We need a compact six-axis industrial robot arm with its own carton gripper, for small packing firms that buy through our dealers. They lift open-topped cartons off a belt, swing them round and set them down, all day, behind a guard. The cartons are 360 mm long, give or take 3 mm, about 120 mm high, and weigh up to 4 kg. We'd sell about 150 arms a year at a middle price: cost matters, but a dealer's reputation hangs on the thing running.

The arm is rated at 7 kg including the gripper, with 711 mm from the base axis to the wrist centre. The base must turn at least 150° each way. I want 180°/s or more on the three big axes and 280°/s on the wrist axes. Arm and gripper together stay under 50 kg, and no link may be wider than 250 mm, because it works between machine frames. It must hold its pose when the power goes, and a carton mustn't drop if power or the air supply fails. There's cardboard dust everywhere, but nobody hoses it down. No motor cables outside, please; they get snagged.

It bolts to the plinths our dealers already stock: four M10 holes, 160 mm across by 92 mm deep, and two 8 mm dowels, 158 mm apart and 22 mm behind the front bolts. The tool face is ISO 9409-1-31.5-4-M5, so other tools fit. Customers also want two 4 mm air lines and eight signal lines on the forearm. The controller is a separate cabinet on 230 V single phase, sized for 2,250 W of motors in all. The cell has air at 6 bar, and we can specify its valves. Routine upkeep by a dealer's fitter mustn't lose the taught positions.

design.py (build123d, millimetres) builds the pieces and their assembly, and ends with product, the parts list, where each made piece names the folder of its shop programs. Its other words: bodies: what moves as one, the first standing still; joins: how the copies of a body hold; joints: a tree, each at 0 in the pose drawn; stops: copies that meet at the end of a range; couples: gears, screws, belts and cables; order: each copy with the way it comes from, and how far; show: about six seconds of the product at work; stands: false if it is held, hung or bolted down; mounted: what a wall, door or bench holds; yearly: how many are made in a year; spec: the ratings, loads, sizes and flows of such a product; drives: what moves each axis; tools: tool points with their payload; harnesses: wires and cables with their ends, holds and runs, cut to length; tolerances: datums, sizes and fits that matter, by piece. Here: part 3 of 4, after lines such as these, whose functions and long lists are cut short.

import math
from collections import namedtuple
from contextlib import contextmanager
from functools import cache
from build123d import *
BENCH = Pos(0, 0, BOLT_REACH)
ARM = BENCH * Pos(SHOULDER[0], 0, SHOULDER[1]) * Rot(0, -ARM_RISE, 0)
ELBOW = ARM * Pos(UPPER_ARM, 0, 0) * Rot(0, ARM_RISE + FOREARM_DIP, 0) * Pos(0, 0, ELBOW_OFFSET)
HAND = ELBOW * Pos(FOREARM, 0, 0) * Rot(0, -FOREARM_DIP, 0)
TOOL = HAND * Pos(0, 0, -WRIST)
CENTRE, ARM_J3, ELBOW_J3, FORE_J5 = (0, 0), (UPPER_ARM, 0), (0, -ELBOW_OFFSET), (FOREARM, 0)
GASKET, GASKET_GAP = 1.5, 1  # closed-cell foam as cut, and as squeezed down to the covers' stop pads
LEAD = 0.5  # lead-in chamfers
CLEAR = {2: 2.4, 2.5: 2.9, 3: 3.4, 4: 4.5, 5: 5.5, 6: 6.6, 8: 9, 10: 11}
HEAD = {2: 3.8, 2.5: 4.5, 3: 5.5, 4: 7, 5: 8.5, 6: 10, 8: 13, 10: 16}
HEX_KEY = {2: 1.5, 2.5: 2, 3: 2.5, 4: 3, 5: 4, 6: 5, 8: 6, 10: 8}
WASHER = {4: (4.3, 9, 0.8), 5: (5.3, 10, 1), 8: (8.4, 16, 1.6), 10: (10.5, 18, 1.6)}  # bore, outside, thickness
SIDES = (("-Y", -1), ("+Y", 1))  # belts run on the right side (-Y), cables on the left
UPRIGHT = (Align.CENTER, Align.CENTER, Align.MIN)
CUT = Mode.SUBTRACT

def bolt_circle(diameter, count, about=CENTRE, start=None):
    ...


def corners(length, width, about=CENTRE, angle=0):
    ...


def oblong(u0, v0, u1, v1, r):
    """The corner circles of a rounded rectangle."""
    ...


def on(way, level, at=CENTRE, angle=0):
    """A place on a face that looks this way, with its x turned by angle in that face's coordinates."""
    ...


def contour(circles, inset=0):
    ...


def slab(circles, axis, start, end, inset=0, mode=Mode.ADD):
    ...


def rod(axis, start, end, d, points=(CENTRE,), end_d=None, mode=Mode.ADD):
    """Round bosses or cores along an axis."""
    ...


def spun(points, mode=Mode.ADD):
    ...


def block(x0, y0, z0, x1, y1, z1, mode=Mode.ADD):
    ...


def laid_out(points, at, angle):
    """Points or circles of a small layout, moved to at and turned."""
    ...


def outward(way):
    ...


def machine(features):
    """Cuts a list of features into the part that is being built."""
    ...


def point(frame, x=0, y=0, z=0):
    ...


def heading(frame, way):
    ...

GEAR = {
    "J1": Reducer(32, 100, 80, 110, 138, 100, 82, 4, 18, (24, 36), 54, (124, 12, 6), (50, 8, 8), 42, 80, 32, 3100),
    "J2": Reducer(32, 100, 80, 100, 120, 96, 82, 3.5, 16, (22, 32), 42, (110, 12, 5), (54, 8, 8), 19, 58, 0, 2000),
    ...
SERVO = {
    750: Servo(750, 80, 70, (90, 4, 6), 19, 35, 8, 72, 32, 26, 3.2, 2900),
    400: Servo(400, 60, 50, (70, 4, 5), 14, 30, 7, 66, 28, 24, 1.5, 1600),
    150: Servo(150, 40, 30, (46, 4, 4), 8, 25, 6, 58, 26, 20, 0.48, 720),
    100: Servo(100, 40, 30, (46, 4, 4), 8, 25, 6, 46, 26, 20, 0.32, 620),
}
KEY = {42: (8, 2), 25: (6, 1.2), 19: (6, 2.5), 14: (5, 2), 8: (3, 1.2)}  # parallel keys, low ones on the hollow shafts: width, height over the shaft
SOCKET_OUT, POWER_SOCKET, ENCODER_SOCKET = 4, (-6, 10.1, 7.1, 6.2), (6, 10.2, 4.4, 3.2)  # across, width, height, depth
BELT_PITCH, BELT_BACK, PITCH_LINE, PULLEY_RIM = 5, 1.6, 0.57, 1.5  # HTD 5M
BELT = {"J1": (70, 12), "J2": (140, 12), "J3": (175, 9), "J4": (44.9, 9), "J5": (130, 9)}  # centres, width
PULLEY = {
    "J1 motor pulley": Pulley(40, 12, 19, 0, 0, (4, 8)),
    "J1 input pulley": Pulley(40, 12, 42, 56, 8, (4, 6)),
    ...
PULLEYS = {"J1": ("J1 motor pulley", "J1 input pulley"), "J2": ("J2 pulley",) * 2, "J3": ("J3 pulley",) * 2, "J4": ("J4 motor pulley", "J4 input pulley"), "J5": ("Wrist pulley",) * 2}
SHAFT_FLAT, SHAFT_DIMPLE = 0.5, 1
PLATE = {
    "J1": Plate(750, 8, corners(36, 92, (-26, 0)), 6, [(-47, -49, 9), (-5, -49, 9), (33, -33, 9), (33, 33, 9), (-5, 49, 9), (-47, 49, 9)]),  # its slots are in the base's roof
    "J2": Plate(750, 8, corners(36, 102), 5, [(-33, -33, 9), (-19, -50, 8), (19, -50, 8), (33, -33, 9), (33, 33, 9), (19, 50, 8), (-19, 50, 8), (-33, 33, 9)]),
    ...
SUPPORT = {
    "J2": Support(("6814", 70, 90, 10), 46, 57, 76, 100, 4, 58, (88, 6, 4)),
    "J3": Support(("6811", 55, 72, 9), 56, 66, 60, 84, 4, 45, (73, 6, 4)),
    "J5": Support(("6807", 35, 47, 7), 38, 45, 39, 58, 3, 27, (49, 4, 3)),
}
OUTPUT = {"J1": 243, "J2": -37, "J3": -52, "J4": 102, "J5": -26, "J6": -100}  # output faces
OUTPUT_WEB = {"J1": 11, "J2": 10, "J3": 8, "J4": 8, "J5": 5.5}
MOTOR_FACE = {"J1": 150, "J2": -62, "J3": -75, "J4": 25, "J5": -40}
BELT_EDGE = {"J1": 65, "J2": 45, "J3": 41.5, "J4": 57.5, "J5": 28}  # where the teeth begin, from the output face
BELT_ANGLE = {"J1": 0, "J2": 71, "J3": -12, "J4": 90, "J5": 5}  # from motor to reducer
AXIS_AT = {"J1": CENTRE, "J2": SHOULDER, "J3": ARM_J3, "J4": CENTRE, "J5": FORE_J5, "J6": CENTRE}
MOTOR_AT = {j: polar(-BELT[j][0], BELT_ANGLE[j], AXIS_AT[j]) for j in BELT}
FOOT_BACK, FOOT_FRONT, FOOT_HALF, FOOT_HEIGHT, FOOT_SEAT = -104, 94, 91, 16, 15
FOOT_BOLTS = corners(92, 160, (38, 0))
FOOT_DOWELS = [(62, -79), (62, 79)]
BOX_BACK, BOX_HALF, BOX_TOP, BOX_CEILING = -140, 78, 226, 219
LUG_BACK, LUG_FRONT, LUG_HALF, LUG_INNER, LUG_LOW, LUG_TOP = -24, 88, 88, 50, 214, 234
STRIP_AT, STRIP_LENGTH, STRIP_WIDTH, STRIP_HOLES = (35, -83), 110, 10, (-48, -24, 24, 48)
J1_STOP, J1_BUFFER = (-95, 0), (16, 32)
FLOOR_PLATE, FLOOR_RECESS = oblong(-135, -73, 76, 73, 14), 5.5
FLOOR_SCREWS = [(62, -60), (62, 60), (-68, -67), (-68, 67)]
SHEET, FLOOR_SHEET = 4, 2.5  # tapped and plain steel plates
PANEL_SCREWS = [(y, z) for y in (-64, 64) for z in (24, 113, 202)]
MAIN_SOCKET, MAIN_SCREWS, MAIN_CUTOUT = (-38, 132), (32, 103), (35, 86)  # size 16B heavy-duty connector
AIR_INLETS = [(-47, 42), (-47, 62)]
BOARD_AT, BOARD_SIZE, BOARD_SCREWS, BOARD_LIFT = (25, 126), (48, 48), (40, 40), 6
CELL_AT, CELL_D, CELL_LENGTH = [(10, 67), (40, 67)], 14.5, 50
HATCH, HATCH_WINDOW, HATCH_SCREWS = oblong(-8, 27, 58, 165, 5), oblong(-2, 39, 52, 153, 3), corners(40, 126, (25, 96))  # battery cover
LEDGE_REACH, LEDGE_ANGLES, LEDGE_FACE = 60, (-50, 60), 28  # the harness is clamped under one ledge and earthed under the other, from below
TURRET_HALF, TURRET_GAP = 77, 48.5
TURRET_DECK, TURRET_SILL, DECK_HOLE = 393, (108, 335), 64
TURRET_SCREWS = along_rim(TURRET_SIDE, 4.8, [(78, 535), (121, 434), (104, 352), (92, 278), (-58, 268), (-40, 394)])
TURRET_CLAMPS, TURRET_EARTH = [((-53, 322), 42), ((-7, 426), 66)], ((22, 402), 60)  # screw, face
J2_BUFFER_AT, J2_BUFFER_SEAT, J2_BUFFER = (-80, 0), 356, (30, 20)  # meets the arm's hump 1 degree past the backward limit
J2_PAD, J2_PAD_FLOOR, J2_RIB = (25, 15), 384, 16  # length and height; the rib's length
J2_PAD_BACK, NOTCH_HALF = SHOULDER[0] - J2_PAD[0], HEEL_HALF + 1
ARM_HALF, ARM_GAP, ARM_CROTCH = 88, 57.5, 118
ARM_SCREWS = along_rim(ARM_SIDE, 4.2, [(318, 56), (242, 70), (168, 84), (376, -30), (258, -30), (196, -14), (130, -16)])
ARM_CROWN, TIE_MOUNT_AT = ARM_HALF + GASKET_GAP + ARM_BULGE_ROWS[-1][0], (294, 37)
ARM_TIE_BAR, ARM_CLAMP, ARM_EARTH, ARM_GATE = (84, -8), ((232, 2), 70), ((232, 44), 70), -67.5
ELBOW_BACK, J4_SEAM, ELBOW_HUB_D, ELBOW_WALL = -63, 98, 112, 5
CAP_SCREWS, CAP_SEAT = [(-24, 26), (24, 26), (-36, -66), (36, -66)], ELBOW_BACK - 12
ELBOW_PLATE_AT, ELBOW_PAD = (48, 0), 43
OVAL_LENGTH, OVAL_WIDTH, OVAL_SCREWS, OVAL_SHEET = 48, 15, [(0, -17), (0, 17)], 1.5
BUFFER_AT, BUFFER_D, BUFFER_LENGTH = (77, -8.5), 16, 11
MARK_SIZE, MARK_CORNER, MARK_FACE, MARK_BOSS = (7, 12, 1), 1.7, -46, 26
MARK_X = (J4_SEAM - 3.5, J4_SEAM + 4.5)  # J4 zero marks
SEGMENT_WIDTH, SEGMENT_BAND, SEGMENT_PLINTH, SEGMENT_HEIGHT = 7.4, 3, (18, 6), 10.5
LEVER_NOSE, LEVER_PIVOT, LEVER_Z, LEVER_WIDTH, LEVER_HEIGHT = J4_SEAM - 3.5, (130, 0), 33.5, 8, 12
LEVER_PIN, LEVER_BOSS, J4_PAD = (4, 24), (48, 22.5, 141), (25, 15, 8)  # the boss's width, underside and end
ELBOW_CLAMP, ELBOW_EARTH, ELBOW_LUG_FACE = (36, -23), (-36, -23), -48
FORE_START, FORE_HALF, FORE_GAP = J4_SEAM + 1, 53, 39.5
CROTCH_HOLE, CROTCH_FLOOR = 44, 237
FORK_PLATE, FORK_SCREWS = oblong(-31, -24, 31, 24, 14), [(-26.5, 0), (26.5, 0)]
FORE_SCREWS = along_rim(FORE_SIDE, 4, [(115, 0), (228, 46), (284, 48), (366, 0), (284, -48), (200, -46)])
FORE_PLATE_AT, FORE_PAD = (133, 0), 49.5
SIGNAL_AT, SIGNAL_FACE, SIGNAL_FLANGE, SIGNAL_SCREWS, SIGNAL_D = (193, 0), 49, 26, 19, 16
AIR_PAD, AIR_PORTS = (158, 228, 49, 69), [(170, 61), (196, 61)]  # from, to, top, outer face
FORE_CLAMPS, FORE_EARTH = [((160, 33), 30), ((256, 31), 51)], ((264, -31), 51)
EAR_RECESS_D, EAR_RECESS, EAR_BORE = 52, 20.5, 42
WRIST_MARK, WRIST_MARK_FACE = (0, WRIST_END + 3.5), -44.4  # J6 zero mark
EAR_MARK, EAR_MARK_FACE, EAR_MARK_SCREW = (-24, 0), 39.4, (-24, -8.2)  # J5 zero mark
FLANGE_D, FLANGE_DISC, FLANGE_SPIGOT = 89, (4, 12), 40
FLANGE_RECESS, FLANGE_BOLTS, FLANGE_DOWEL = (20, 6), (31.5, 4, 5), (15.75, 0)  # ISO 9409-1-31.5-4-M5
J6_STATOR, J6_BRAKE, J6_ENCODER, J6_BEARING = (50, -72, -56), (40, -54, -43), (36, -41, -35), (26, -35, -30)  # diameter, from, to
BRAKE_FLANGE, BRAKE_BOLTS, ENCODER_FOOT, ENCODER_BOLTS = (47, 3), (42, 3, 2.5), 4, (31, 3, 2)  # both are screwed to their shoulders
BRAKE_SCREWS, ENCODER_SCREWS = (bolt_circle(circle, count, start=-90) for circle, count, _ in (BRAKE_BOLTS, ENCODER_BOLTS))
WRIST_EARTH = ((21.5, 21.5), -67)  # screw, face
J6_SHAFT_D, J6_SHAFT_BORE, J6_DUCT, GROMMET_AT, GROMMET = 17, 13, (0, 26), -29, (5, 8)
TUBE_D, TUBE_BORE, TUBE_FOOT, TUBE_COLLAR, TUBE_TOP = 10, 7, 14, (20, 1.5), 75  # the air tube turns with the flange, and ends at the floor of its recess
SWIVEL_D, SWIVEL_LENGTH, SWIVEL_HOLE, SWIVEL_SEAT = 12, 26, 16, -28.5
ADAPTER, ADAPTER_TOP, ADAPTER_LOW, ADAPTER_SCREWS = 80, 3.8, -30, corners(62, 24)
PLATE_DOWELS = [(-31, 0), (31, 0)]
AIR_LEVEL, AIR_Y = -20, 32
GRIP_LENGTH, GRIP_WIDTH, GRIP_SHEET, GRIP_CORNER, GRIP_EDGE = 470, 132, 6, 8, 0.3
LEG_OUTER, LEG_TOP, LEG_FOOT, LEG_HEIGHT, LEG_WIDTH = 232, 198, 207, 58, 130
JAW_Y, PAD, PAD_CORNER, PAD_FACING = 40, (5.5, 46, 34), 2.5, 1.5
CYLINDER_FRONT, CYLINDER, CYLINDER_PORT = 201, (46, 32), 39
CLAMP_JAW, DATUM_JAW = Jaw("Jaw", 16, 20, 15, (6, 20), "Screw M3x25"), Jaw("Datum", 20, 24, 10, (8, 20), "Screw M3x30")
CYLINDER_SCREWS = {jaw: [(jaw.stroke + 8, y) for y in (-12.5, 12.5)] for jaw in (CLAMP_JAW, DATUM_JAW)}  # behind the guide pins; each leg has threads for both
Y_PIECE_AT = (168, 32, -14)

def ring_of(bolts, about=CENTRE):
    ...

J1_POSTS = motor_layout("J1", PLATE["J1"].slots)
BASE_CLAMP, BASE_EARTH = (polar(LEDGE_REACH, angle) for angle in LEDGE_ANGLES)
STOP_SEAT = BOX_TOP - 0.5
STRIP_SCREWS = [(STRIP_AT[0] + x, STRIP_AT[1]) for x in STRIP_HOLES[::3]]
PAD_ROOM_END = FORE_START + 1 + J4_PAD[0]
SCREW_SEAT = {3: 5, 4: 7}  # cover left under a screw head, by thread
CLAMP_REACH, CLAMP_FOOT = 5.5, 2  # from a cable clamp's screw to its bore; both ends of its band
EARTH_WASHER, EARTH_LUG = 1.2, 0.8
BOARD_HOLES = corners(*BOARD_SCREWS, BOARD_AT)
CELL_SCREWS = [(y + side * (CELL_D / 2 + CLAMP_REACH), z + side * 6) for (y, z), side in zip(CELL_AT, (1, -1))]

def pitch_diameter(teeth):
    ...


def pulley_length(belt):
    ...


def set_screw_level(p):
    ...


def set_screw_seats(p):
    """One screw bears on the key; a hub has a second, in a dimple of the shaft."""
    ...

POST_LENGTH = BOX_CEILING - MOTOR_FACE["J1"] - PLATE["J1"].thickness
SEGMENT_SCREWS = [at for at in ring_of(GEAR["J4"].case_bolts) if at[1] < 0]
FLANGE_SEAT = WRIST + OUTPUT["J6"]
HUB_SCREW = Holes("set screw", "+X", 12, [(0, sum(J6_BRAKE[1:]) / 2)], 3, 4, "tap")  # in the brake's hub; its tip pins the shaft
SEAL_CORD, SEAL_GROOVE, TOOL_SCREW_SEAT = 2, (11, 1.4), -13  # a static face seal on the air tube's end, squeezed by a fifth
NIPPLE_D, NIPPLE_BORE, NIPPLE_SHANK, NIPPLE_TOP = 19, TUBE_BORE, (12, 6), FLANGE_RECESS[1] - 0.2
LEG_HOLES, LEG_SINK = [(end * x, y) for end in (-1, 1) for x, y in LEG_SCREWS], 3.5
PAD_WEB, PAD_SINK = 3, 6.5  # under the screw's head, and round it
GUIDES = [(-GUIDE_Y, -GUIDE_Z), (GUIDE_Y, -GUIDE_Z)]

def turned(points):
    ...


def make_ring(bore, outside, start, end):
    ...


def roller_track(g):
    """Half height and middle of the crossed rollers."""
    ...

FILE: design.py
def make_lip_seal(g):
    return turned([(g.out_d + 4.4, g.nose), (g.out_d + 4.4, g.nose + 2), (g.out_d + 3, g.nose + 2), (g.out_d + 2.6, g.nose + 0.8), (g.out_d, g.nose + 1.8), (g.out_d, g.nose + 1), (g.out_d + 1.6, g.nose)])


def make_flexspline(g):
    """The cup, with the inner race and the output face."""
    size, track = roller_track(g)
    out, hole, floor, mouth = g.out_d - 0.04, min(g.bore, 0.4 * g.out_d) or 10, g.ring + 0.5, g.length - 2.5
    hub = g.out_bolts[0] - g.out_bolts[2] - 2 if g.out_bolts[0] < g.cup_d else g.cup_d - 8
    with BuildPart() as cup:
        spun([(hole, 0), (out - 1, 0), (out, LEAD), (out, track - size + 0.17), (out - 2 * size + 0.34, track), (out, track + size - 0.17), (out, g.ring), (hub, g.ring), (hub, floor),
              (g.cup_d, floor), (g.cup_d, mouth), (g.cup_d - 1.6, mouth), (g.cup_d - 1.6, floor + 0.8), (hole, floor + 0.8)])
        rod("Z", 0, g.ring, g.out_bolts[2], ring_of(g.out_bolts), mode=CUT)
    return cup.part


def shaft_key(d, start, end):
    width, height = KEY[d]
    block(0, 0.04 - width / 2, start, d / 2 + height, width / 2 - 0.04, end)


def make_wave_generator(joint):
    g = GEAR[joint]
    with BuildPart() as cam:
        rod("Z", max(g.ring + 2, g.length - 2.5 - g.size / 2.5), g.length - 2.1, g.cup_d - 1.7)
        rod("Z", g.ring + 2, g.shaft_end, g.shaft_d - 0.03)
        if joint in BELT:
            shaft_key(g.shaft_d, g.length + 1, g.shaft_end - 1)
        if g.bore:
            rod("Z", 0, g.shaft_end, g.bore, mode=CUT)
        if joint not in BELT:  # the flat in its bore
            block(g.bore / 2 - SHAFT_FLAT + 0.02, -3, g.ring + 2, g.bore / 2 + 1, 3, g.shaft_end)
        elif g.bore:
            level = BELT_EDGE[joint] - PULLEY_RIM + set_screw_level(PULLEY[PULLEYS[joint][1]])
            rod("Y", g.shaft_d / 2 - SHAFT_DIMPLE, g.shaft_d, 4.1, [(0, level)], mode=CUT)
    return cam.part


def make_j6_unit(bore, d, start, end, flange_d, flange, bolts, points):
    """Brake or encoder head: its flange centres it, and its body is scalloped for the screws' heads."""
    with BuildPart() as housing:
        rod("Z", start, end, d - 0.03)
        rod("Z", end - flange, end, flange_d - 0.03)
        rod("Z", start, end, bore, mode=CUT)
        rod("Z", start, end, CLEAR[bolts[2]], points, mode=CUT)
        for x, y in points:
            slab([(out * x, out * y, HEAD[bolts[2]] / 2 + 0.3) for out in (1, 2)], "Z", start, end - flange, mode=CUT)
    return housing.part


def make_brake_hub():
    with BuildPart() as hub:
        add(make_ring(J6_SHAFT_D, 2 * HUB_SCREW.top, J6_STATOR[2], J6_BRAKE[2]))
        machine([HUB_SCREW])
    return hub.part


def servo_section(s):
    half, corner = s.frame / 2, (s.bolts[0] - HEAD[s.bolts[2]] - 1) / math.sqrt(2) - s.frame / 2
    return [c for turn in (0, 90, 180, 270) for c in laid_out([(half - 2, 0.8 - corner, 2), (half - 2, corner - 0.8, 2)], CENTRE, turn)]


def make_servo_stator(s):
    with BuildPart() as stator:
        slab([(*at, s.frame / 10) for at in corners(0.8 * s.frame, 0.8 * s.frame)], "Z", -s.flange, 0)
        slab(servo_section(s), "Z", -s.stator, -s.flange)
        rod("Z", 0, 2.5, s.pilot_d - 0.04)
        rod("Z", -s.flange, 0, CLEAR[s.bolts[2]], ring_of(s.bolts), mode=CUT)
        rod("Z", -s.stator, 3, s.shaft_d + 0.04, mode=CUT)
        rod("Z", 5 - s.stator, -s.flange - 2, 0.56 * s.frame + 1, mode=CUT)
    return stator.part


def make_servo_rotor(s):
    with BuildPart() as rotor:
        rod("Z", -s.stator - s.brake - 8, s.shaft, s.shaft_d - 0.03)
        rod("Z", 5.1 - s.stator, -s.flange - 2.1, 0.56 * s.frame)
        shaft_key(s.shaft_d, s.shaft - 16, s.shaft - 1)
    return rotor.part


def make_servo_brake(s):
    with BuildPart() as brake:
        slab(servo_section(s), "Z", -s.stator - s.brake, -s.stator, 0.5)
        rod("Z", -s.stator - s.brake, -s.stator, s.shaft_d + 0.4, mode=CUT)
    return brake.part


def socket_mouth(s, socket):
    return s.frame / 2 - 1, socket[0], -s.stator - s.brake - s.encoder / 2


def make_servo_encoder(s):
    """The encoder's cap carries the keyed power and encoder sockets."""
    front = -s.stator - s.brake
    with BuildPart() as encoder:
        slab(servo_section(s), "Z", front - s.encoder, front, SOCKET_OUT)
        block(0, -12.5, front - s.encoder + 3, s.frame / 2 - 1, 12.5, front - 3)
        rod("Z", front - 9, front, s.shaft_d + 0.4, mode=CUT)
        for socket in (POWER_SOCKET, ENCODER_SOCKET):
            with Locations(socket_mouth(s, socket)):
                Box(2 * socket[3], socket[1], socket[2], mode=CUT)
    return encoder.part


def make_belt(joint):
    """From the motor's pulley at the origin along x; its teeth are left off"""
    centres, width = BELT[joint]
    wheels = [(x, 0, pitch_diameter(PULLEY[name].teeth) / 2 - PITCH_LINE + 0.02) for x, name in zip((0, centres), PULLEYS[joint])]
    with BuildPart() as belt:
        slab(wheels, "Z", -width / 2, width / 2, -BELT_BACK)
        slab(wheels, "Z", -width / 2, width / 2, mode=CUT)
    return belt.part


def hexagon(across, start, end, mode=Mode.ADD):
    with BuildSketch(Plane.XY.offset(start)) as sketch:
        RegularPolygon(across / 2, 6, major_radius=False)
    extrude(sketch.sketch, end - start, mode=mode)


def make_cap_screw(d, length):
    with BuildPart() as screw:
        spun([(0, -length), (0.76 * d, -length), (d, 0.12 * d - length), (d, 0), (HEAD[d], 0), (HEAD[d], 0.9 * d), (HEAD[d] - 0.18 * d, d), (0, d)])
        hexagon(HEX_KEY[d], 0.45 * d, d, CUT)
    return screw.part


def make_button_screw(d, length):
    with BuildPart() as screw:
        spun([(0, -length), (0.76 * d, -length), (d, 0.12 * d - length), (d, 0), (1.9 * d, 0), (1.9 * d, 0.08 * d), (1.72 * d, 0.22 * d), (0.8 * d, 0.55 * d), (0, 0.55 * d)])
        hexagon(d / 2 + 0.5, 0.2 * d, d, CUT)
    return screw.part


def make_set_screw(d, length):
    with BuildPart() as screw:
        spun([(0, -length), (0.76 * d, -length), (d, 0.12 * d - length), (d, 0), (0, 0)])
        hexagon(d / 2, -d / 2, 0, CUT)
    return screw.part


def make_washer(d):
    bore, outside, thickness = WASHER[d]
    return make_ring(bore, outside, 0, thickness)


def make_washer_screw(d, length):
    """A cap screw with a captive washer."""
    _, outside, thickness = WASHER[d]
    with BuildPart() as screw:
        add(Pos(0, 0, thickness) * make_cap_screw(d, length))
        rod("Z", 0, thickness, outside)
    return screw.part


def make_o_ring(bore, cord):
    with BuildPart() as ring:
        Torus((bore + cord) / 2, cord / 2)
    return ring.part


def make_dowel(d, length):
    return turned([(0, 0), (d - 1, 0), (d, LEAD), (d, length - LEAD), (d - 1, length), (0, length)])


def make_stop_pad(length, width, height):
    with BuildPart() as pad:
        Box(length, width, height, align=UPRIGHT)
    return pad.part


def make_spacer(d, length, stud):
    """A hexagon spacer with a stud below and a thread above."""
    with BuildPart() as spacer:
        hexagon(HEAD[d], 0, length)
        rod("Z", -stud, 0, d)
        rod("Z", length - 5.2, length, d, mode=CUT)
    return spacer.part


def make_cable_clamp(bore):
    """A cushioned P-clip, DIN 3016: its screw at the origin, its bore along y."""
    with BuildPart() as clamp:
        block(-4.5, -5, 0, CLAMP_REACH + bore / 2, 5, CLAMP_FOOT)
        rod("Y", -5, 5, bore + 3.1, [(CLAMP_REACH + bore / 2, bore / 2 + 1.7)])
        rod("Y", -5, 5, bore, [(CLAMP_REACH + bore / 2, bore / 2 + 1.7)], mode=CUT)
        rod("Z", 0, CLAMP_FOOT, CLEAR[4], mode=CUT)
    return clamp.part

def make_tie_mount():
    with BuildPart() as mount:
        slab(oblong(-8, -8, 8, 8, 2.5), "Z", 0, 1.2)
        slab(oblong(-4.5, -4.5, 4.5, 4.5, 1.5), "Z", 1.2, 4)
        block(-1.8, -5, 1.2, 1.8, 5, 2.8, CUT)
    return mount.part


def make_blanking_plug(d, depth, tight, rim):
    """A rubber cup that is tight in its hole; a rim keeps it from being pushed through."""
    return turned([(0, -depth), (d - 2, -depth), (d + tight, 2 - depth), (d + tight, 0), (d + 2 * rim, 0), (d + 2 * rim, 1.2), (d - 5, 1.2), (d - 6, 2 - depth), (0, 2 - depth)])


def make_stud_buffer(d, length):
    return turned([(0, -10), (8, -10), (8, 0), (d, 0), (d, length - 2), (d - 4, length), (0, length)])


def make_buffer(d, length, screw, seat):
    sunk = [(HEAD[screw] + 0.5, length), (HEAD[screw] + 0.5, seat)] if seat < length else []
    return turned([(screw + 0.3, 0), (d, 0), (d, length - 1), (d - 2, length), *sunk, (screw + 0.3, seat)])


FITTING_LENGTH = 14


def make_fitting():
    """A straight push-in fitting, M5 to 6 mm tube."""
    with BuildPart() as fitting:
        spun([(2.5, -4), (5, -4), (5, 0), (10, 0), (10, 11), (8, 11), (8, 12.5), (11, 12.5), (11, FITTING_LENGTH), (6, FITTING_LENGTH), (6, 3), (2.5, 3)])
    return fitting.part


def make_swivel_stud():
    """The turning half of a rotary push-in fitting; its bearing and seal are drawn as a collar"""
    return turned([(2.5, -4), (5, -4), (5, 0), (10, 0), (10, 5), (6, 5), (6, 8), (9, 8), (9, 11), (2.5, 11)])


def make_swivel_sleeve():
    top = SWIVEL_LENGTH
    return turned([(6.06, 5.5), (SWIVEL_D, 5.5), (SWIVEL_D, top - 4), (SWIVEL_D - 1, top - 3), (8, top - 3), (8, top - 1.5), (11, top - 1.5), (11, top), (6, top), (6, top - 11),
                   (2.5, top - 11), (2.5, 11.03), (9.06, 11.03), (9.06, 7.97), (6.06, 7.97)])


def make_swivel_grommet():
    return turned([(SWIVEL_D - 0.3, -0.8), (SWIVEL_HOLE + 3, -0.8), (SWIVEL_HOLE + 3, 0), (SWIVEL_HOLE + 0.3, 0), (SWIVEL_HOLE + 0.3, 4.5), (SWIVEL_D - 0.3, 4.5)])


def make_breather():
    with BuildPart() as breather:
        rod("Z", -4, 0, 5)
        hexagon(8, 0, 2.5)
        rod("Z", 2.5, 4.5, 7.5, end_d=6.5)
    return breather.part


ELBOW_FITTING = (19, 7)  # reach, height of its bore


def make_elbow_fitting():
    reach, height = ELBOW_FITTING
    with BuildPart() as fitting:
        spun([(0, -4), (5, -4), (5, 0), (9, 0), (9, height + 4), (7, height + 6), (0, height + 6)])
        rod("X", 0, reach - 3, 10.5, [(0, height)])
        rod("X", 0, reach, 8, [(0, height)])
        rod("X", reach - 1.5, reach, 12, [(0, height)])
        rod("X", 6, reach, 6, [(0, height)], mode=CUT)
        rod("X", -1.6, 7, 3, [(0, height)], mode=CUT)
        rod("Z", -4, height, 2.5, mode=CUT)
    return fitting.part


Y_REACH, Y_SPREAD = 18, 5.6


def make_y_piece():
    branches = [(-Y_SPREAD, 0), (Y_SPREAD, 0)]
    with BuildPart() as piece:
        rod("X", 3 - Y_REACH, 0, 11)
        rod("X", -Y_REACH, 0, 8)
        rod("X", -Y_REACH, 1.5 - Y_REACH, 11)
        slab([(*at, 5.7) for at in branches], "X", -3, Y_REACH - 3)
        rod("X", 0, Y_REACH, 8, branches)
        rod("X", Y_REACH - 1.5, Y_REACH, 10.6, branches)
        slab([(-7, -9, 3.5), (-7, 9, 3.5)], "Z", -5.7, 2)
        rod("Z", -6, 3, 3.2, [(-7, -9), (-7, 9)], mode=CUT)
        rod("X", -Y_REACH, 0, 6, mode=CUT)
        rod("X", 0, Y_REACH, 6, branches, mode=CUT)
        slab([(*at, 2) for at in branches], "X", -1, 2, mode=CUT)
    return piece.part


def make_bulkhead_union():
    with BuildPart() as union:
        rod("Z", -12, 12, 12)
        hexagon(14, 0, 4)
        rod("Z", -12, 12, 4, mode=CUT)
    return union.part


def make_thin_nut():
    with BuildPart() as nut:
        hexagon(14, 0, 4)
        rod("Z", 0, 4, 12, mode=CUT)
    return nut.part


SOCKET_HEIGHT, HOOD_HEIGHT, GLAND = 28, 68, 22


def make_main_socket():
    """Bulkhead housing with its 72-pole insert and two locking levers."""
    with BuildPart() as socket:
        slab(oblong(-21.5, -56.5, 21.5, 56.5, 4), "Z", 0, 4)
        slab(oblong(-21, -46, 21, 46, 5), "Z", 4, SOCKET_HEIGHT)
        slab(oblong(-17, -42, 17, 42, 3), "Z", -SHEET, 0)
        for _, side in SIDES:
            block(-24, side * 30, 16, 24, side * 46.5, 22)
            for x in (-24, 22):  # each lever's two cheeks bear on the hood's pegs
                block(x, side * 33, 22, x + 2, side * 40, SOCKET_HEIGHT + 13)
        rod("Z", 0, 4, CLEAR[4], corners(*MAIN_SCREWS), mode=CUT)
        slab(oblong(-17, -42, 17, 42, 3), "Z", SOCKET_HEIGHT - 12, SOCKET_HEIGHT, mode=CUT)
    return socket.part


def make_main_plug():
    hood = oblong(-21.5, -46.5, 21.5, 46.5, 8)
    with BuildPart() as plug:
        loft([Plane.XY.offset(z) * contour(hood, inset) for z, inset in ((0, 0), (HOOD_HEIGHT - 10, 1), (HOOD_HEIGHT, 4.5))], ruled=True)
        slab(oblong(-17, -42, 17, 42, 3), "Z", -12, 0)
        rod("X", -26, 26, 6, [(-30, 9), (30, 9)])
        hexagon(30, HOOD_HEIGHT, HOOD_HEIGHT + 6)
        rod("Z", HOOD_HEIGHT + 6, HOOD_HEIGHT + GLAND, 29, end_d=25)
    return plug.part


def make_signal_socket():
    with BuildPart() as socket:
        slab([(*at, 3) for at in corners(SIGNAL_FLANGE - 6, SIGNAL_FLANGE - 6)], "Z", 0, 2)
        rod("Z", -8, 13, SIGNAL_D - 0.3)
        rod("Z", 4, 13, SIGNAL_D - 3, mode=CUT)
        block(-5.7, -2.2, -8, 5.7, 2.2, -4.8, CUT)  # JST GH 8 header
        rod("Z", 4, 11, 1, [CENTRE, *bolt_circle(8, 7)])
        rod("Z", 0, 2, 3.2, corners(SIGNAL_SCREWS, SIGNAL_SCREWS), mode=CUT)
    return socket.part


PISTON_BACK, PISTON_WIDTH, ROD_OUT = 34, 8, 6


def make_cylinder_body(jaw):
    """A guided single-acting cylinder: the rod leaves toward -x. Its return spring, and the drillings from its ports to both sides of the piston, are left off"""
    (length, width), height = CYLINDER, jaw.height
    with BuildPart() as body:
        slab(oblong(-width / 2, -height / 2, width / 2, height / 2, 1), "X", 0, length)
        rod("X", PISTON_BACK - PISTON_WIDTH - jaw.stroke, PISTON_BACK, jaw.bore, mode=CUT)
        rod("X", 0, PISTON_BACK, 6.06, mode=CUT)
        rod("X", 0, jaw.stroke + 5, 3.06, GUIDES, mode=CUT)
        for _, side in SIDES:
            rod("Y", side * 7, side * width / 2, 5, [(CYLINDER_PORT, 0)], mode=CUT)
        rod("Z", -height / 2, height / 2, CLEAR[3], CYLINDER_SCREWS[jaw], mode=CUT)
    return body.part


def make_cylinder_rod(jaw):
    with BuildPart() as piston:
        rod("X", PISTON_BACK - PISTON_WIDTH, PISTON_BACK, jaw.bore - 0.06)
        rod("X", -ROD_OUT, PISTON_BACK, 6)
        slab(oblong(-14, -9, 14, 8, 1), "X", -ROD_OUT, -1)
        rod("X", -ROD_OUT - 4, jaw.stroke + 4.5, 3, GUIDES)
        rod("X", -ROD_OUT, 3, 3, mode=CUT)
    return piston.part


# ---------------------------------------------------------------- where each copy goes, in the order of assembly
PLACES, BODIES, JOINS, STEPS = {}, {"base": []}, [], [[]]
OVER = Rot(180, 0, 0)
LINKS = ["base", "turret", "upper arm", "elbow", "forearm", "wrist", "tool"]
FRAME = {"J1": BENCH, "J2": BENCH, "J3": ARM, "J4": ELBOW, "J5": ELBOW, "J6": HAND}
INPUT_WAY = {"J1": "-Z", "J2": "-Y", "J3": "-Y", "J4": "-X", "J5": "-Y", "J6": "+Z"}
SHAFT_WAY = {"J1": "+Z", "J2": "-Y", "J3": "-Y", "J4": "+X", "J5": "-Y"}
SOCKET_TURN = {"J1": 0, "J2": 180, "J3": 0, "J4": 90, "J5": 0}
CARRIER = dict(zip(GEAR, LINKS))
MOVED = dict(zip(GEAR, LINKS[1:]))
GEAR_AT = {j: FRAME[j] * on(INPUT_WAY[j], OUTPUT[j], AXIS_AT[j]) for j in GEAR}
OUTPUT_AT = GEAR_AT | {j: frame * on("-Y", OUTPUT[j], at) for j, frame, at in (("J2", ARM, CENTRE), ("J3", ELBOW, ELBOW_J3), ("J5", HAND, CENTRE))}
PLATE_AT = {j: FRAME[j] * on(SHAFT_WAY[j], MOTOR_FACE[j], MOTOR_AT[j], BELT_ANGLE[j]) for j in BELT}
SERVO_AT = {j: PLATE_AT[j] * Rot(0, 0, SOCKET_TURN[j]) for j in BELT}
NAMED = {}  # copies that the joints, drives and harnesses refer to
# Screws of reducers, trunnions and motors go in with thread lock too, fittings and port plugs with thread sealant, the forks' bearings and the stop pins
# with retaining compound, and the fork plate on sealant


def copy(piece, body, place):
    PLACES.setdefault(piece, []).append(place)
    name = f"{piece}-{len(PLACES[piece])}"
    BODIES.setdefault(body, []).append(name)
    return name


def step(names, frame, way, travel):
    STEPS[-1].append({"put": list(names), "from": heading(frame, way), "travel": travel} if STEPS[-1] else {"put": list(names)})
    return names


def put(piece, body, place, way="+Z", travel=120):
    """One copy, which comes in along one of its own axes."""
    return step([copy(piece, body, place)], place, way, travel)[0]


def screws(piece, body, frame, way, level, points, travel=60):
    return step([copy(piece, body, frame * on(way, level, at)) for at in points], frame, way, travel)


def by_path(frame, *moves):
    """The last step comes in by several straight moves, given from its place outward."""
    STEPS[-1][-1] = {"put": STEPS[-1][-1]["put"], "path": [[round(Vector(move).length * v, 4) for v in heading(frame, move)] for move in moves]}


@contextmanager
def group(name, frame, way, travel):
    STEPS.append([])
    yield
    inner = STEPS.pop()
    STEPS[-1].append({"group": name, "steps": inner})
    step(["@" + name], frame, way, travel)


def fit_reducer(joint, way):
    parts = (("circular spline", CARRIER[joint]), ("crossed roller bearing", CARRIER[joint]), ("lip seal", CARRIER[joint]), ("flexspline", MOVED[joint]), ("wave generator", f"{joint} input"))
    step([copy(f"{joint} {part}", body, (OUTPUT_AT if part == "flexspline" else GEAR_AT)[joint]) for part, body in parts], GEAR_AT[joint], way, 120)


def fit_pulley(joint, driven):
    """The two pulleys of a belt have their rims on opposite sides."""
    piece, body = PULLEYS[joint][driven], f"{joint} {'input' if driven else 'motor'}"
    p, shaft = PULLEY[piece], GEAR_AT[joint] if driven else SERVO_AT[joint]
    rim = BELT_EDGE[joint] + (-PULLEY_RIM if driven else pulley_length(p.belt))
    level = (shaft.inverse() * GEAR_AT[joint] * Pos(0, 0, rim)).position.Z
    flipped = not driven and SHAFT_WAY[joint] == INPUT_WAY[joint]
    place = shaft * Pos(0, 0, level) * (OVER if flipped else Location())
    NAMED[joint, "pulley", driven] = put(piece, body, place, "-Z" if flipped else "+Z", 60)
    for way, bears_at in set_screw_seats(p):
        screws("Thread lock set screw M{}x{}".format(*p.screw), body, place, way, bears_at + p.screw[1], [(0, set_screw_level(p))], 30)


def fit_servo(joint, screw):
    """Motor, plate and pulley, built up on the bench."""
    s, body = SERVO[PLATE[joint].watts], CARRIER[joint]
    put(f"{joint} motor plate", body, PLATE_AT[joint])
    for part in ("stator", "brake", "encoder", "rotor"):
        NAMED[joint, part] = copy(f"Servo {s.watts} W {part}", f"{joint} motor" if part == "rotor" else body, SERVO_AT[joint])
    step([NAMED[joint, part] for part in ("stator", "brake", "encoder", "rotor")], SERVO_AT[joint], "-Z", 60)
    screws(screw, body, SERVO_AT[joint], "-Z", -s.flange, ring_of(s.bolts), 150)
    fit_pulley(joint, False)


def belt_place(joint):
    return PLATE_AT[joint] * Pos(0, 0, (PLATE_AT[joint].inverse() * GEAR_AT[joint] * Pos(0, 0, BELT_EDGE[joint] + BELT[joint][1] / 2 + 0.75)).position.Z)


def case_screws(joint, screw, way):
    g = GEAR[joint]
    screws(screw, CARRIER[joint], GEAR_AT[joint], way, g.flange[way == "+Z"], ring_of(g.case_bolts))


def output_screws(joint, screw, web, travel):
    screws(screw, MOVED[joint], OUTPUT_AT[joint], "-Z", -web, ring_of(GEAR[joint].out_bolts), travel)


def fit_bearing(joint, hub):
    s = SUPPORT[joint]
    place = FRAME[joint] * on("+Y", s.hub - s.bearing[3], AXIS_AT[joint])
    outer, _ = step([copy(f"{joint} bearing outer ring", MOVED[joint], place), copy(f"{joint} bearing inner ring", CARRIER[joint], place)], place, "+Z", 60)
    JOINS.append([outer, hub, "press"])


def close_fork(joint, case_screw, output_screw, trunnion_screw):
    """The reducer goes in from the right; its output is bolted through the left bearing, which the trunnion then takes."""
    with group(f"{joint} reducer", GEAR_AT[joint], "+Z", 90):
        fit_reducer(joint, "+Z")
        fit_pulley(joint, True)
    case_screws(joint, case_screw, "+Z")
    output_screws(joint, output_screw, OUTPUT_WEB[joint], 170)
    s = SUPPORT[joint]
    place = FRAME[joint] * on("+Y", s.seat, AXIS_AT[joint])
    put(f"{joint} trunnion", CARRIER[joint], place, travel=60)
    screws(trunnion_screw, CARRIER[joint], place, "+Z", s.flange, ring_of(s.bolts))


def drive_fork(joint, motor_screw, plate_screw):
    with group(f"{joint} drive", PLATE_AT[joint], "+Z", 170):
        fit_servo(joint, motor_screw)
    STEPS[-1].append({"put": [copy(f"{joint} belt", CARRIER[joint], belt_place(joint))], "in_place": "wound"})
    plate = PLATE[joint]
    screws(f"Washer M{plate.thread}", CARRIER[joint], PLATE_AT[joint], "+Z", plate.thickness, plate.slots)
    screws(plate_screw, CARRIER[joint], PLATE_AT[joint], "+Z", plate.thickness + WASHER[plate.thread][2], plate.slots)


def fit_clamp(key, bore, body, place, screw="Button screw M4x8"):
    NAMED[key] = {"by": put(f"Clamp {bore} mm", body, place, travel=60), "at": point(place, CLAMP_REACH + bore / 2, 0, bore / 2 + 1.7), "along": heading(place, "+Y")}
    screws(screw, body, place, "+Z", CLAMP_FOOT, [CENTRE])


def fit_earth(body, place):
    """The lug's wires leave along x."""
    put("Earth washer", body, place, travel=60)
    NAMED["earth", body] = screws("Earth screw", body, place, "+Z", EARTH_WASHER + EARTH_LUG, [CENTRE])[0], place


def fit_covers(link, body, frame, rim, points, thread, length):
    for (way, side), hand in zip(SIDES, ("Right", "Left")):
        put(f"{link.capitalize()} gasket", body, frame * on("-Y", side * rim + GASKET * (side > 0)), "+Z" if side < 0 else "-Z", 60)
        cover = put(f"{hand} {link} cover", body, frame, way, 60)
        screws(f"Screw M{thread}x{length}", body, frame, way, side * (rim + GASKET_GAP + SCREW_SEAT[thread]), points)
    return cover


# J1
put("Base", "base", BENCH)
with group("J1 reducer", BENCH, "+Z", 120):
    fit_reducer("J1", "-Z")
    fit_pulley("J1", True)
case_screws("J1", "Screw M6x22", "-Z")
STOP = BENCH * on("+Z", STOP_SEAT, J1_STOP)
JOINS.append([put("J1 stop pin", "base", STOP), "Base-1", "press"])
JOINS.append([put("J1 buffer", "base", STOP), "J1 stop pin-1", "press"])
with group("J1 drive", BENCH, "-Z", 240):  # the belt rides in on its pulley's rim, and slips over the open end of the other
    fit_servo("J1", "Screw M6x16")
    put("J1 belt", "base", belt_place("J1"), travel=60)
    screws("Motor post", "base", BENCH, "+Z", BOX_CEILING - POST_LENGTH, J1_POSTS)
    screws("Screw M6x22", "base", BENCH, "-Z", MOTOR_FACE["J1"], J1_POSTS, 180)
screws("Washer M8", "base", BENCH, "+Z", BOX_TOP - 1.5, J1_POSTS)
screws("Button screw M8x20", "base", BENCH, "+Z", BOX_TOP - 1.5 + WASHER[8][2], J1_POSTS)  # slackened from outside to tension the belt
fit_clamp("base", 16, "base", BENCH * on("-Z", LEDGE_FACE, BASE_CLAMP, LEDGE_ANGLES[0] + 180))
fit_earth("base", BENCH * on("-Z", LEDGE_FACE, BASE_EARTH, LEDGE_ANGLES[1] + 180))
put("Base strip", "base", BENCH * on("+Z", LUG_TOP - 1, STRIP_AT))
screws("Button screw M3x8", "base", BENCH, "+Z", LUG_TOP - 1 + OVAL_SHEET, STRIP_SCREWS)
put("J1 cable sleeve", "turret", GEAR_AT["J1"], "-Z")
put("Turret", "turret", BENCH)
output_screws("J1", "Screw M8x25", OUTPUT_WEB["J1"], 320)
JOINS.append([put("Deck plug", "turret", BENCH * Pos(0, 0, TURRET_DECK + 1)), "Turret-1", "press"])
put("J2 buffer", "turret", BENCH * on("+Z", J2_BUFFER_SEAT, J2_BUFFER_AT))
JOINS.append([put("J2 stop pad", "turret", BENCH * Pos(J2_PAD_BACK + J2_PAD[0] / 2, 0, J2_PAD_FLOOR), travel=170), "Turret-1", "glue"])

# J2
with group("upper arm", ARM, "+X", 220):
    fit_bearing("J2", put("Upper arm", "upper arm", ARM))
close_fork("J2", "Screw M5x20", "Screw M8x25", "Screw M4x12")
drive_fork("J2", "Screw M6x16", "Screw M5x20")

# J3 and J4
with group("elbow", ARM, "+X", 220):
    fit_bearing("J3", put("Elbow housing", "elbow", ELBOW))
close_fork("J3", "Screw M5x20", "Screw M6x16", "Screw M4x12")
drive_fork("J3", "Screw M5x12", "Screw M5x16")
for way, side in SIDES:
    put("J3 buffer", "elbow", ELBOW * on(way, side * SUPPORT["J3"].hub, BUFFER_AT))
    screws("Screw M5x12", "elbow", ELBOW, way, side * (SUPPORT["J3"].hub + 5), [BUFFER_AT])
with group("J4 reducer", ELBOW, "+X", 100):
    fit_reducer("J4", "-Z")
    fit_pulley("J4", True)
J4_FLANGE = OUTPUT["J4"] - GEAR["J4"].flange[0]
screws("Screw M3x16", "elbow", ELBOW, "+X", J4_FLANGE, [at for at in ring_of(GEAR["J4"].case_bolts) if at not in SEGMENT_SCREWS])
put("J4 stop segment", "elbow", ELBOW * on("+X", J4_FLANGE), travel=60)
screws("Screw M3x20", "elbow", ELBOW, "+X", J4_FLANGE + SEGMENT_BAND, SEGMENT_SCREWS)
with group("J4 drive", ELBOW, "-X", 130):
    fit_servo("J4", "Screw M4x10")
    put("J4 belt", "elbow", belt_place("J4"), travel=60)
screws("Washer screw M5x12", "elbow", PLATE_AT["J4"], "-Z", 0, PLATE["J4"].slots, 130)
put("J4 cable sleeve", "forearm", GEAR_AT["J4"], "-Z")
with group("forearm", ELBOW, "+X", 120):
    put("Forearm", "forearm", ELBOW)
    with group("J4 stop", ELBOW, "-X", 60):
        lever = put("J4 stop lever", "forearm", ELBOW)
        for way, side in SIDES:
            place = ELBOW * Pos(PAD_ROOM_END - J4_PAD[0] / 2, side * (LEVER_WIDTH + J4_PAD[1]) / 2, LEVER_Z - J4_PAD[2] / 2)
            pad = put("J4 stop pad", "forearm", place, way, 30)
            JOINS += [[pad, lever, "glue"], [pad, "Forearm-1", "press"]]
    JOINS.append([put("J4 lever pin", "forearm", ELBOW * on("+Z", LEVER_BOSS[1], LEVER_PIVOT), travel=60), "Forearm-1", "press"])
output_screws("J4", "Screw M4x16", OUTPUT_WEB["J4"], 290)
put("Fork plate", "forearm", ELBOW * on("+X", CROTCH_FLOOR), travel=150)
screws("Screw M3x8", "forearm", ELBOW, "+X", CROTCH_FLOOR + OVAL_SHEET, FORK_SCREWS)

# J5 and J6
with group("wrist", ELBOW, "+X", 140):
    put("Wrist body", "wrist", HAND)
    JOINS.append([put("Lead grommet", "wrist", HAND * on("+Z", GROMMET_AT, J6_DUCT), "-Z", 80), "Wrist body-1", "press"])
    JOINS.append([put("Swivel grommet", "wrist", HAND * Pos(0, 0, SWIVEL_SEAT), "-Z", 80), "Wrist body-1", "press"])
    step([copy("J6 bearing outer ring", "wrist", HAND * Pos(0, 0, J6_BEARING[1])), copy("J6 bearing inner ring", "J6 input", HAND * Pos(0, 0, J6_BEARING[1]))], HAND, "-Z", 90)
    JOINS.append(["J6 bearing outer ring-1", "Wrist body-1", "press"])
    put("J6 encoder head", "wrist", HAND, "-Z")
    screws("Thread lock screw M2x8", "wrist", HAND, "-Z", J6_ENCODER[2] - ENCODER_FOOT, ENCODER_SCREWS, 80)
    put("J6 brake", "wrist", HAND, "-Z")
    screws("Thread lock screw M2.5x8", "wrist", HAND, "-Z", J6_BRAKE[2] - BRAKE_FLANGE[1], BRAKE_SCREWS, 80)
    JOINS.append([put("J6 stator", "wrist", HAND, "-Z"), "Wrist body-1", "glue"])
    fit_earth("wrist", HAND * on("-Z", WRIST_EARTH[1], WRIST_EARTH[0], 158))
    fit_bearing("J5", "Wrist body-1")
close_fork("J5", "Screw M3x10", "Screw M4x12", "Screw M3x8")
with group("J6 reducer", HAND, "-Z", 90):
    fit_reducer("J6", "-Z")
    JOINS.append([put("J6 rotor shaft", "J6 input", HAND), "J6 wave generator-1", "glue"])
    JOINS.append([put("J6 rotor", "J6 input", HAND), "J6 rotor shaft-1", "glue"])
    put("J6 brake hub", "J6 input", HAND)
    screws("Thread lock set screw M3x5", "J6 input", HAND, "+X", HUB_SCREW.top - 0.2, HUB_SCREW.points)
    JOINS.append([put("J6 encoder ring", "J6 input", HAND), "J6 rotor shaft-1", "glue"])
case_screws("J6", "Screw M3x12", "-Z")
JOINS.append([put("Wrist cap", "wrist", HAND * on("-Y", EAR_RECESS - 0.15)), "Wrist body-1", "glue"])
by_path(HAND, (0, -12, 0), (0, 0, 90))
SWIVEL = TOOL * Pos(0, 0, TUBE_TOP)
with group("flange", TOOL, "-Z", 110):
    put("Tool flange", "tool", TOOL)
    JOINS.append([put("J6 air tube", "tool", TOOL), "Tool flange-1", "press"])
    step([copy("Swivel stud", "tool", SWIVEL), copy("Swivel sleeve", "wrist", SWIVEL)], SWIVEL, "+Z", 30)
JOINS.append(["Swivel sleeve-1", "Swivel grommet-1", "press"])
output_screws("J6", "Screw M3x10", FLANGE_SEAT - FLANGE_DISC[0] - 3.2, 40)
drive_fork("J5", "Screw M4x10", "Screw M4x10")

# clamps and earth screws
for key, bore, body, frame, (at, face), turn in (
        ("turret low", 15, "turret", BENCH, TURRET_CLAMPS[0], 0), ("turret high", 15, "turret", BENCH, TURRET_CLAMPS[1], -45), ("prong", 13, "upper arm", ARM, ARM_CLAMP, 80),
        ("forearm", 12, "forearm", ELBOW, FORE_CLAMPS[0], -70), ("cheek", 5, "forearm", ELBOW, FORE_CLAMPS[1], -100)):
    fit_clamp(key, bore, body, frame * on("+Y", face, at, turn))
fit_clamp("elbow", 13, "elbow", ELBOW * on("-X", ELBOW_LUG_FACE, ELBOW_CLAMP, 190))
for body, frame, (at, face), turn in (("turret", BENCH, TURRET_EARTH, 215), ("upper arm", ARM, ARM_EARTH, 200), ("forearm", ELBOW, FORE_EARTH, 115)):
    fit_earth(body, frame * on("+Y", face, at, turn))
fit_earth("elbow", ELBOW * on("-X", ELBOW_LUG_FACE, ELBOW_EARTH, 40))
PANEL_IN, PANEL_OUT = BOX_BACK, BOX_BACK - SHEET
put("Connector plate gasket", "base", BENCH * on("+X", BOX_BACK + GASKET_GAP - GASKET), "-Z")

# The harness comes crimped into its insert, and is drawn in from the base, which stands open on the build stand. Its tail reaches out of the
# rear window, so that insert and hoses are fitted to the connector plate outside; the tail then folds into a loop beside the J1 motor.
with group("connector plate", BENCH, "-X", 80):
    put("Connector plate", "base", BENCH * on("+X", PANEL_OUT))
    step([copy(half, "base", BENCH * on("-X", PANEL_OUT - rise, MAIN_SOCKET)) for half, rise in (("Main socket", 0), ("Main plug", SOCKET_HEIGHT))], BENCH, "-X", 120)
    screws("Screw M4x8", "base", BENCH, "-X", PANEL_OUT - 4, corners(*MAIN_SCREWS, MAIN_SOCKET))
    screws("Air inlet", "base", BENCH, "-X", PANEL_OUT, AIR_INLETS)
    screws("Air inlet nut", "base", BENCH, "+X", PANEL_IN, AIR_INLETS)
screws("Screw M4x12", "base", BENCH, "-X", PANEL_OUT, PANEL_SCREWS)
HATCH_IN = PANEL_OUT - GASKET_GAP
put("Battery cover gasket", "base", BENCH * on("+X", PANEL_OUT - GASKET), "-Z")
SIGNAL = ELBOW * on("+Z", SIGNAL_FACE, SIGNAL_AT)
put("Signal socket", "forearm", SIGNAL)
screws("Button screw M3x8", "forearm", SIGNAL, "+Z", 2, corners(SIGNAL_SCREWS, SIGNAL_SCREWS))
put("Floor plate", "base", BENCH * Pos(0, 0, FLOOR_RECESS - FLOOR_SHEET), "-Z", 40)
screws("Button screw M4x8", "base", BENCH, "-Z", FLOOR_RECESS - FLOOR_SHEET, FLOOR_SCREWS)
CELL_X = HATCH_IN + CELL_D / 2 + 1.7
with group("battery cover", BENCH, "-X", 60):
    put("Battery cover", "base", BENCH * on("+X", HATCH_IN - SHEET))
    for k, (screw_at, turn) in enumerate(zip(CELL_SCREWS, (180, 0))):
        fit_clamp(("cell", k), CELL_D, "base", BENCH * on("+X", HATCH_IN, screw_at, turn), "Button screw M4x6")
    for k, (y, z) in enumerate(CELL_AT):
        JOINS.append([put("Encoder cell", "base", BENCH * Pos(CELL_X, y, z - CELL_LENGTH / 2), "-Z", 70), NAMED["cell", k]["by"], "clamp"])
    screws("Board spacer", "base", BENCH, "+X", HATCH_IN, BOARD_HOLES)
    put("Battery board", "base", BENCH * on("+X", HATCH_IN + BOARD_LIFT, BOARD_AT))
    screws("Button screw M3x6", "base", BENCH, "+X", HATCH_IN + BOARD_LIFT + 1.6, BOARD_HOLES)
screws("Screw M4x10", "base", BENCH, "-X", HATCH_IN - SHEET, HATCH_SCREWS)

# covers and plates
fit_covers("turret", "turret", BENCH, TURRET_HALF, TURRET_SCREWS, 4, 16)
fit_covers("arm", "upper arm", ARM, ARM_HALF, ARM_SCREWS, 4, 16)
fit_covers("forearm", "forearm", ELBOW, FORE_HALF, FORE_SCREWS, 3, 12)
for port in screws("Air port", "forearm", ELBOW, "+Z", AIR_PAD[2], AIR_PORTS):
    JOINS.append([port, "Left forearm cover-1", "glue"])
put("Elbow cap gasket", "elbow", ELBOW * on("+X", ELBOW_BACK - GASKET), "-Z", 40)
put("Elbow cap", "elbow", ELBOW * Pos(-GASKET_GAP, 0, 0), "-X", 40)
screws("Screw M4x20", "elbow", ELBOW, "-X", CAP_SEAT - GASKET_GAP, CAP_SCREWS, 45)
for body, at, top in (("elbow", ELBOW_PLATE_AT, ELBOW_PAD), ("forearm", FORE_PLATE_AT, FORE_PAD)):
    put("Oval plate", body, ELBOW * on("+Z", top, at))
    screws("Button screw M3x8", body, ELBOW, "+Z", top + OVAL_SHEET, laid_out(OVAL_SCREWS, at, 0))
for body, link, x in zip(("elbow", "forearm"), ("Elbow housing-1", "Forearm-1"), MARK_X):
    JOINS.append([put("Zero mark", body, ELBOW * on("-Y", MARK_FACE, (x, 0)), travel=20), link, "glue"])
for place in (on("-Y", WRIST_MARK_FACE, WRIST_MARK, 90), on("+X", EAR_MARK_FACE, EAR_MARK)):
    JOINS.append([put("Zero mark", "wrist", HAND * place, travel=20), "Wrist body-1", "glue"])
screws("Button screw M3x6", "wrist", HAND, "+X", EAR_MARK_FACE + MARK_SIZE[2], [EAR_MARK_SCREW])
JOINS.append([put("Tie mount", "upper arm", ARM * on("-Y", -ARM_CROWN, TIE_MOUNT_AT), travel=20), "Right arm cover-1", "glue"])
for dowel in screws("Foot dowel", "base", BENCH, "+Z", -7, FOOT_DOWELS):
    JOINS.append([dowel, "Base-1", "press"])
for piece, level in (("Washer M10", FOOT_SEAT), ("Foot bolt", FOOT_SEAT + WASHER[10][2])):
    for _, side in SIDES:
        screws(piece, "base", BENCH, "+Z", level, [at for at in FOOT_BOLTS if side * at[1] > 0])
        by_path(BENCH, (0, 0, 60), (0, side * 40, 0))

# gripper
FEED = ELBOW * on("+Z", AIR_PAD[2] + 1, AIR_PORTS[0], 35)
put("Elbow fitting", "forearm", FEED)
screws("Thread lock set screw M5x5", "forearm", ELBOW, "+Z", AIR_PAD[2] + 1, AIR_PORTS[1:])
GRIP_ENDS = [TOOL * Rot(0, 0, turn) * Pos(0, 0, ADAPTER_LOW - GRIP_SHEET) for turn in (0, 180)]
JAWS = [(jaw, end * Pos(CYLINDER_FRONT, side * JAW_Y, -LEG_HEIGHT - jaw.height / 2)) for jaw, end in zip((CLAMP_JAW, DATUM_JAW), GRIP_ENDS) for _, side in SIDES]

with group("gripper", TOOL, "-Z", 40):
    put("Gripper adapter", "tool", TOOL)
    JOINS.append([put("Dowel", "tool", TOOL * on("+Z", -6, FLANGE_DOWEL)), "Gripper adapter-1", "press"])
    JOINS.append([put("Air nipple", "tool", TOOL), "Gripper adapter-1", "press"])
    put("Nipple seal", "tool", TOOL * Pos(0, 0, (NIPPLE_TOP - SEAL_GROOVE[1] + FLANGE_RECESS[1]) / 2))
    for way in ("+X", "-X"):
        put("Tube fitting", "tool", TOOL * on(way, outward(way) * ADAPTER / 2, (AIR_Y, AIR_LEVEL)))
    screws("Thread lock set screw M5x5", "tool", TOOL, "+Y", ADAPTER / 2, [(0, AIR_LEVEL)])
    for dowel in screws("Dowel", "tool", TOOL, "-Z", ADAPTER_LOW + 6, PLATE_DOWELS):
        JOINS.append([dowel, "Gripper adapter-1", "press"])
    put("Gripper plate", "tool", TOOL * Pos(0, 0, ADAPTER_LOW), "-Z")
    screws("Screw M6x16", "tool", TOOL, "-Z", ADAPTER_LOW - GRIP_SHEET, ADAPTER_SCREWS)
    step([copy("Gripper leg", "tool", end) for end in GRIP_ENDS], TOOL, "-Z", 60)
    screws("Thread lock screw M4x12", "tool", TOOL, "+Z", ADAPTER_LOW - LEG_SINK, LEG_HOLES)
    for k, (jaw, place) in enumerate(JAWS, 1):
        NAMED["jaw", k] = step([copy(f"{jaw.name} cylinder", "tool", place), copy(f"{jaw.name} piston", f"jaw {k}", place)], place, "-Z", 40)
        screws(jaw.screw, "tool", place, "-Z", -jaw.height / 2, CYLINDER_SCREWS[jaw])
        pad = put("Jaw pad", f"jaw {k}", place * Pos(-ROD_OUT, 0, 0), "-X", 40)
        JOINS.append([put("Pad facing", f"jaw {k}", place * on("+X", -ROD_OUT - PAD[0] - PAD_FACING), "-Z", 40), pad, "glue"])
        screws("Thread lock screw M3x10", f"jaw {k}", place, "-X", -ROD_OUT - PAD_WEB, [CENTRE])
        for piece, (way, side) in zip(("Air fitting", "Breather"), SIDES[::-1] if jaw is CLAMP_JAW else SIDES):
            put(piece, "tool", place * on(way, side * CYLINDER[1] / 2, (CYLINDER_PORT, 0)), travel=12)
screws("Screw M5x20", "tool", TOOL, "-Z", TOOL_SCREW_SEAT, ring_of(FLANGE_BOLTS))
Y_PIECES = [TOOL * Pos(end * Y_PIECE_AT[0], *Y_PIECE_AT[1:]) * Rot(0, 0, turn) for end, turn in ((1, 22), (-1, 168))]
for place in Y_PIECES:  # each hangs in its three hoses, of which one is tied to the plate
    put("Y piece", "tool", place, travel=40)


# ---------------------------------------------------------------- wiring and hoses
# The drivers, the brake outputs and the stop circuit are in the controller's cabinet; all reach the arm by the 72-pole socket.
#   200 V three-phase, one servo driver for each axis: J1 and J2 4.1 A, J3 2.6 A, J4 1.6 A, J5 and J6 1.1 A; three times that at peak
#   24 V brake outputs, 0.45 A at most each; the brakes close when the stop circuit cuts the drivers
#   5 V 0.1 A for each encoder, and a twisted RS-485 pair that is screened up to the forearm
#   3.6 V from the battery board keeps the turn counts; VMON tells the controller when the cells are low
#   eight user lines, 24 V 0.5 A, to the forearm's socket; two air lines, 6 bar, to the forearm's ports
#   protective earth goes to each motor, and by a bond of its own to a screw in each of the six links: 0.06 ohm to the wrist
#   every wire is fine-stranded and rated for the motors' voltage; across the joints they lie loose and greased, in a braid except in the J4 sleeve
WIRE_GRADE = "PTFE flex 600 V"
PHASE_POLES, EARTH_POLES, BRAKE_POLES, USER_POLES, MONITOR_POLES, SCREEN_POLES, ENCODER_POLES = 1, 19, 24, 36, 44, 46, 49  # the first of each group in the insert
MOTOR_WIRE = {"J1": (20, 4.1, 0.45), "J2": (20, 4.1, 0.45), "J3": (22, 2.6, 0.35), "J4": (24, 1.6, 0.25), "J5": (24, 1.1, 0.25), "J6": (24, 1.1, 0.25)}  # AWG, motor and brake amps
J6_PAIRS = {"power": ("Micro-Fit 2x2", (212, 34, 36)), "brake": ("PicoBlade 2", (213, 44, 37)), "encoder": ("PicoBlade 7", (213, 48, 31))}
SUPPLY_CORES, DATA_CORES = (("5V", "red", 0.1), ("0V", "black", 0.1)), (("DATA_A", "blue", 0.02), ("DATA_B", "white", 0.02))
ARM_PAIR = {"kind": "2x0.14 screened twisted-pair FEP robot cable, 600 V", "d": 3.7}
WRIST_PAIR = {"kind": f"2x0.08 twisted pair of AWG28 {WIRE_GRADE} wires, without jacket", "d": 1.6}
BACKUP_CORES = (("GND", "brown", 0.001), ("VBAT", "orange", 0.001))
USER_COLOURS = ("white", "brown", "green", "yellow", "grey", "pink", "blue", "red")


def wire_end(piece, by, frame, at, out, **more):
    return {"on": piece, "by": by, "at": point(frame, *at), "out": heading(frame, out), **more}


def inline(name, out, mates):
    by, at = J6_PAIRS[name]
    return {"by": by, "at": point(ELBOW, *at), "out": heading(ELBOW, out), "row": heading(ELBOW, "+Y"), "mates": mates, "body": "forearm"}


def earth_end(link):
    screw, place = NAMED["earth", link]
    return wire_end(screw, "ring M4", place, (0, 0, EARTH_WASHER), "+X", row=heading(place, "+Z"))


def hold(frame, at, along, **more):
    return {**more, "at": point(frame, *at), "along": heading(frame, along)}


def via(frame, *points):
    return [point(frame, *at) for at in points]


def power_wires(joint):
    gauge, amps, brake_amps = MOTOR_WIRE[joint]
    return [*[(f"{joint}_{phase}", f"AWG{gauge} {colour} {WIRE_GRADE}", amps) for phase, colour in zip("UVW", ("red", "white", "black"))],
            ("PE", f"AWG{gauge if joint in BELT else 20} green-yellow {WIRE_GRADE}"),
            *[(f"{joint}_{net}", f"AWG26 {colour} {WIRE_GRADE}", brake_amps) for net, colour in (("BRAKE", "yellow"), ("BRAKE_RETURN", "blue"))]]


def encoder_supply(joint, start, finish, first, gauge):
    return [[f"{joint}_{net}", f"{start}.{first + k}", f"{finish}.{k + 1}", f"AWG{gauge} {colour} {WIRE_GRADE}", amps] for k, (net, colour, amps) in enumerate(SUPPLY_CORES)]


def data_pair(pair, joint, start, finish, first, *screen):
    return {**pair, "from": start, "to": finish, "cores": [*[[f"{joint}_{net}", str(first + k), str(k + 1), colour, amps] for k, (net, colour, amps) in enumerate(DATA_CORES, 2)],
                                                         *[["SCREEN", str(pole), "7", "grey", 0] for pole in screen]]}


def braided(*way):
    return {"via": list(way), "cover": "braid"}


WIRE_ENDS = {
    "main": wire_end("Main plug-1", "heavy-duty 72", BENCH, (PANEL_IN, *MAIN_SOCKET), "+X", drawn="Main socket-1", amps=10),
    "backup": {"board": "Battery board-1", "ref": "J3"},
    "user": wire_end("Signal socket-1", "JST GH 8", SIGNAL, (0, 0, -8), "-Z", row=heading(SIGNAL, "+X")),
    **{f"J6 {name}": inline(name, "-X", f"Wrist.{name} plug") for name in J6_PAIRS},
    **{f"{link} earth": earth_end(link) for link in LINKS[:5]},
}
for joint, frame in SERVO_AT.items():
    for name, plug, socket in (("power", "Micro-Fit 2x3", POWER_SOCKET), ("encoder", "JST GH 7", ENCODER_SOCKET)):
        WIRE_ENDS[f"{joint} {name}"] = wire_end(NAMED[joint, "encoder"], plug, frame, socket_mouth(SERVO[PLATE[joint].watts], socket), "+X", row=heading(frame, "+Y"))
BOND = ["main.PE", *[f"{link} earth.1" for link in LINKS[:5]]]  # from the insert's leading contact; each lug is a size that takes both its wires
WIRES = [*[["PE", start, finish, f"AWG16 green-yellow {WIRE_GRADE}"] for start, finish in zip(BOND, BOND[1:])],
         ["GND", f"main.{MONITOR_POLES}", "backup.13", f"AWG26 black {WIRE_GRADE}"], ["VMON", f"main.{MONITOR_POLES + 1}", "backup.14", f"AWG26 violet {WIRE_GRADE}"],
         *[[f"USER{k + 1}", f"main.{USER_POLES + k}", f"user.{k + 1}", f"AWG26 {colour} {WIRE_GRADE}", 0.5] for k, colour in enumerate(USER_COLOURS)]]
CABLES = []
for k, joint in enumerate(MOTOR_WIRE):
    starts = [f"main.{pole}" for pole in (*range(PHASE_POLES + 3 * k, PHASE_POLES + 3 * k + 3), EARTH_POLES + k // 2, BRAKE_POLES + 2 * k, BRAKE_POLES + 2 * k + 1)]
    finishes = [f"{joint} power.{pin}" for pin in range(1, 7)]
    if joint == "J6":
        starts[3], finishes[4:] = BOND[-1], ["J6 brake.1", "J6 brake.2"]
    WIRES += [[net, start, finish, *wire] for start, finish, (net, *wire) in zip(starts, finishes, power_wires(joint))]
    WIRES += [[net, f"backup.{2 * k + pin}", f"{joint} encoder.{4 + pin}", f"AWG28 {colour} {WIRE_GRADE}", amps] for pin, (net, colour, amps) in enumerate(BACKUP_CORES, 1)]
    WIRES += encoder_supply(joint, "main", f"{joint} encoder", ENCODER_POLES + 4 * k, 26)
    CABLES.append(data_pair(ARM_PAIR, joint, "main", f"{joint} encoder", ENCODER_POLES + 4 * k, SCREEN_POLES + k // 2))
for k, (inlet, port) in enumerate(zip(AIR_INLETS, AIR_PORTS), 1):
    WIRE_ENDS |= {f"inlet {k}": wire_end(f"Air inlet-{k}", "fitting", BENCH, (PANEL_OUT + 12, *inlet), "+X"), f"port {k}": wire_end(f"Air port-{k}", "fitting", ELBOW, (*port, AIR_PAD[2] - 16), "-Z")}
    CABLES.append({"kind": "blue PU air hose", "d": 4, "from": f"inlet {k}", "to": f"port {k}"})

HOLDS = {
    **{key: NAMED[key] for key in ("base", "turret low", "turret high", "prong", "elbow", "forearm")},
    "arm bar": hold(ARM, (ARM_TIE_BAR[0], 4, ARM_TIE_BAR[1] + 12.5), (1, 1, 0), tie="Upper arm-1"),
    "panel fork": hold(BENCH, (-92, -51, 130), "+X"),
    "J1 fork": hold(BENCH, (-34, -48, 18), "+X"),
    "J2 fork": hold(BENCH, (-20, 23, 281), (-3, 4, 2)),
    "J3 fork": hold(ARM, (150, 76, 6), "+X"),
}
RUNS = [
    ["main", 51, "panel fork"],
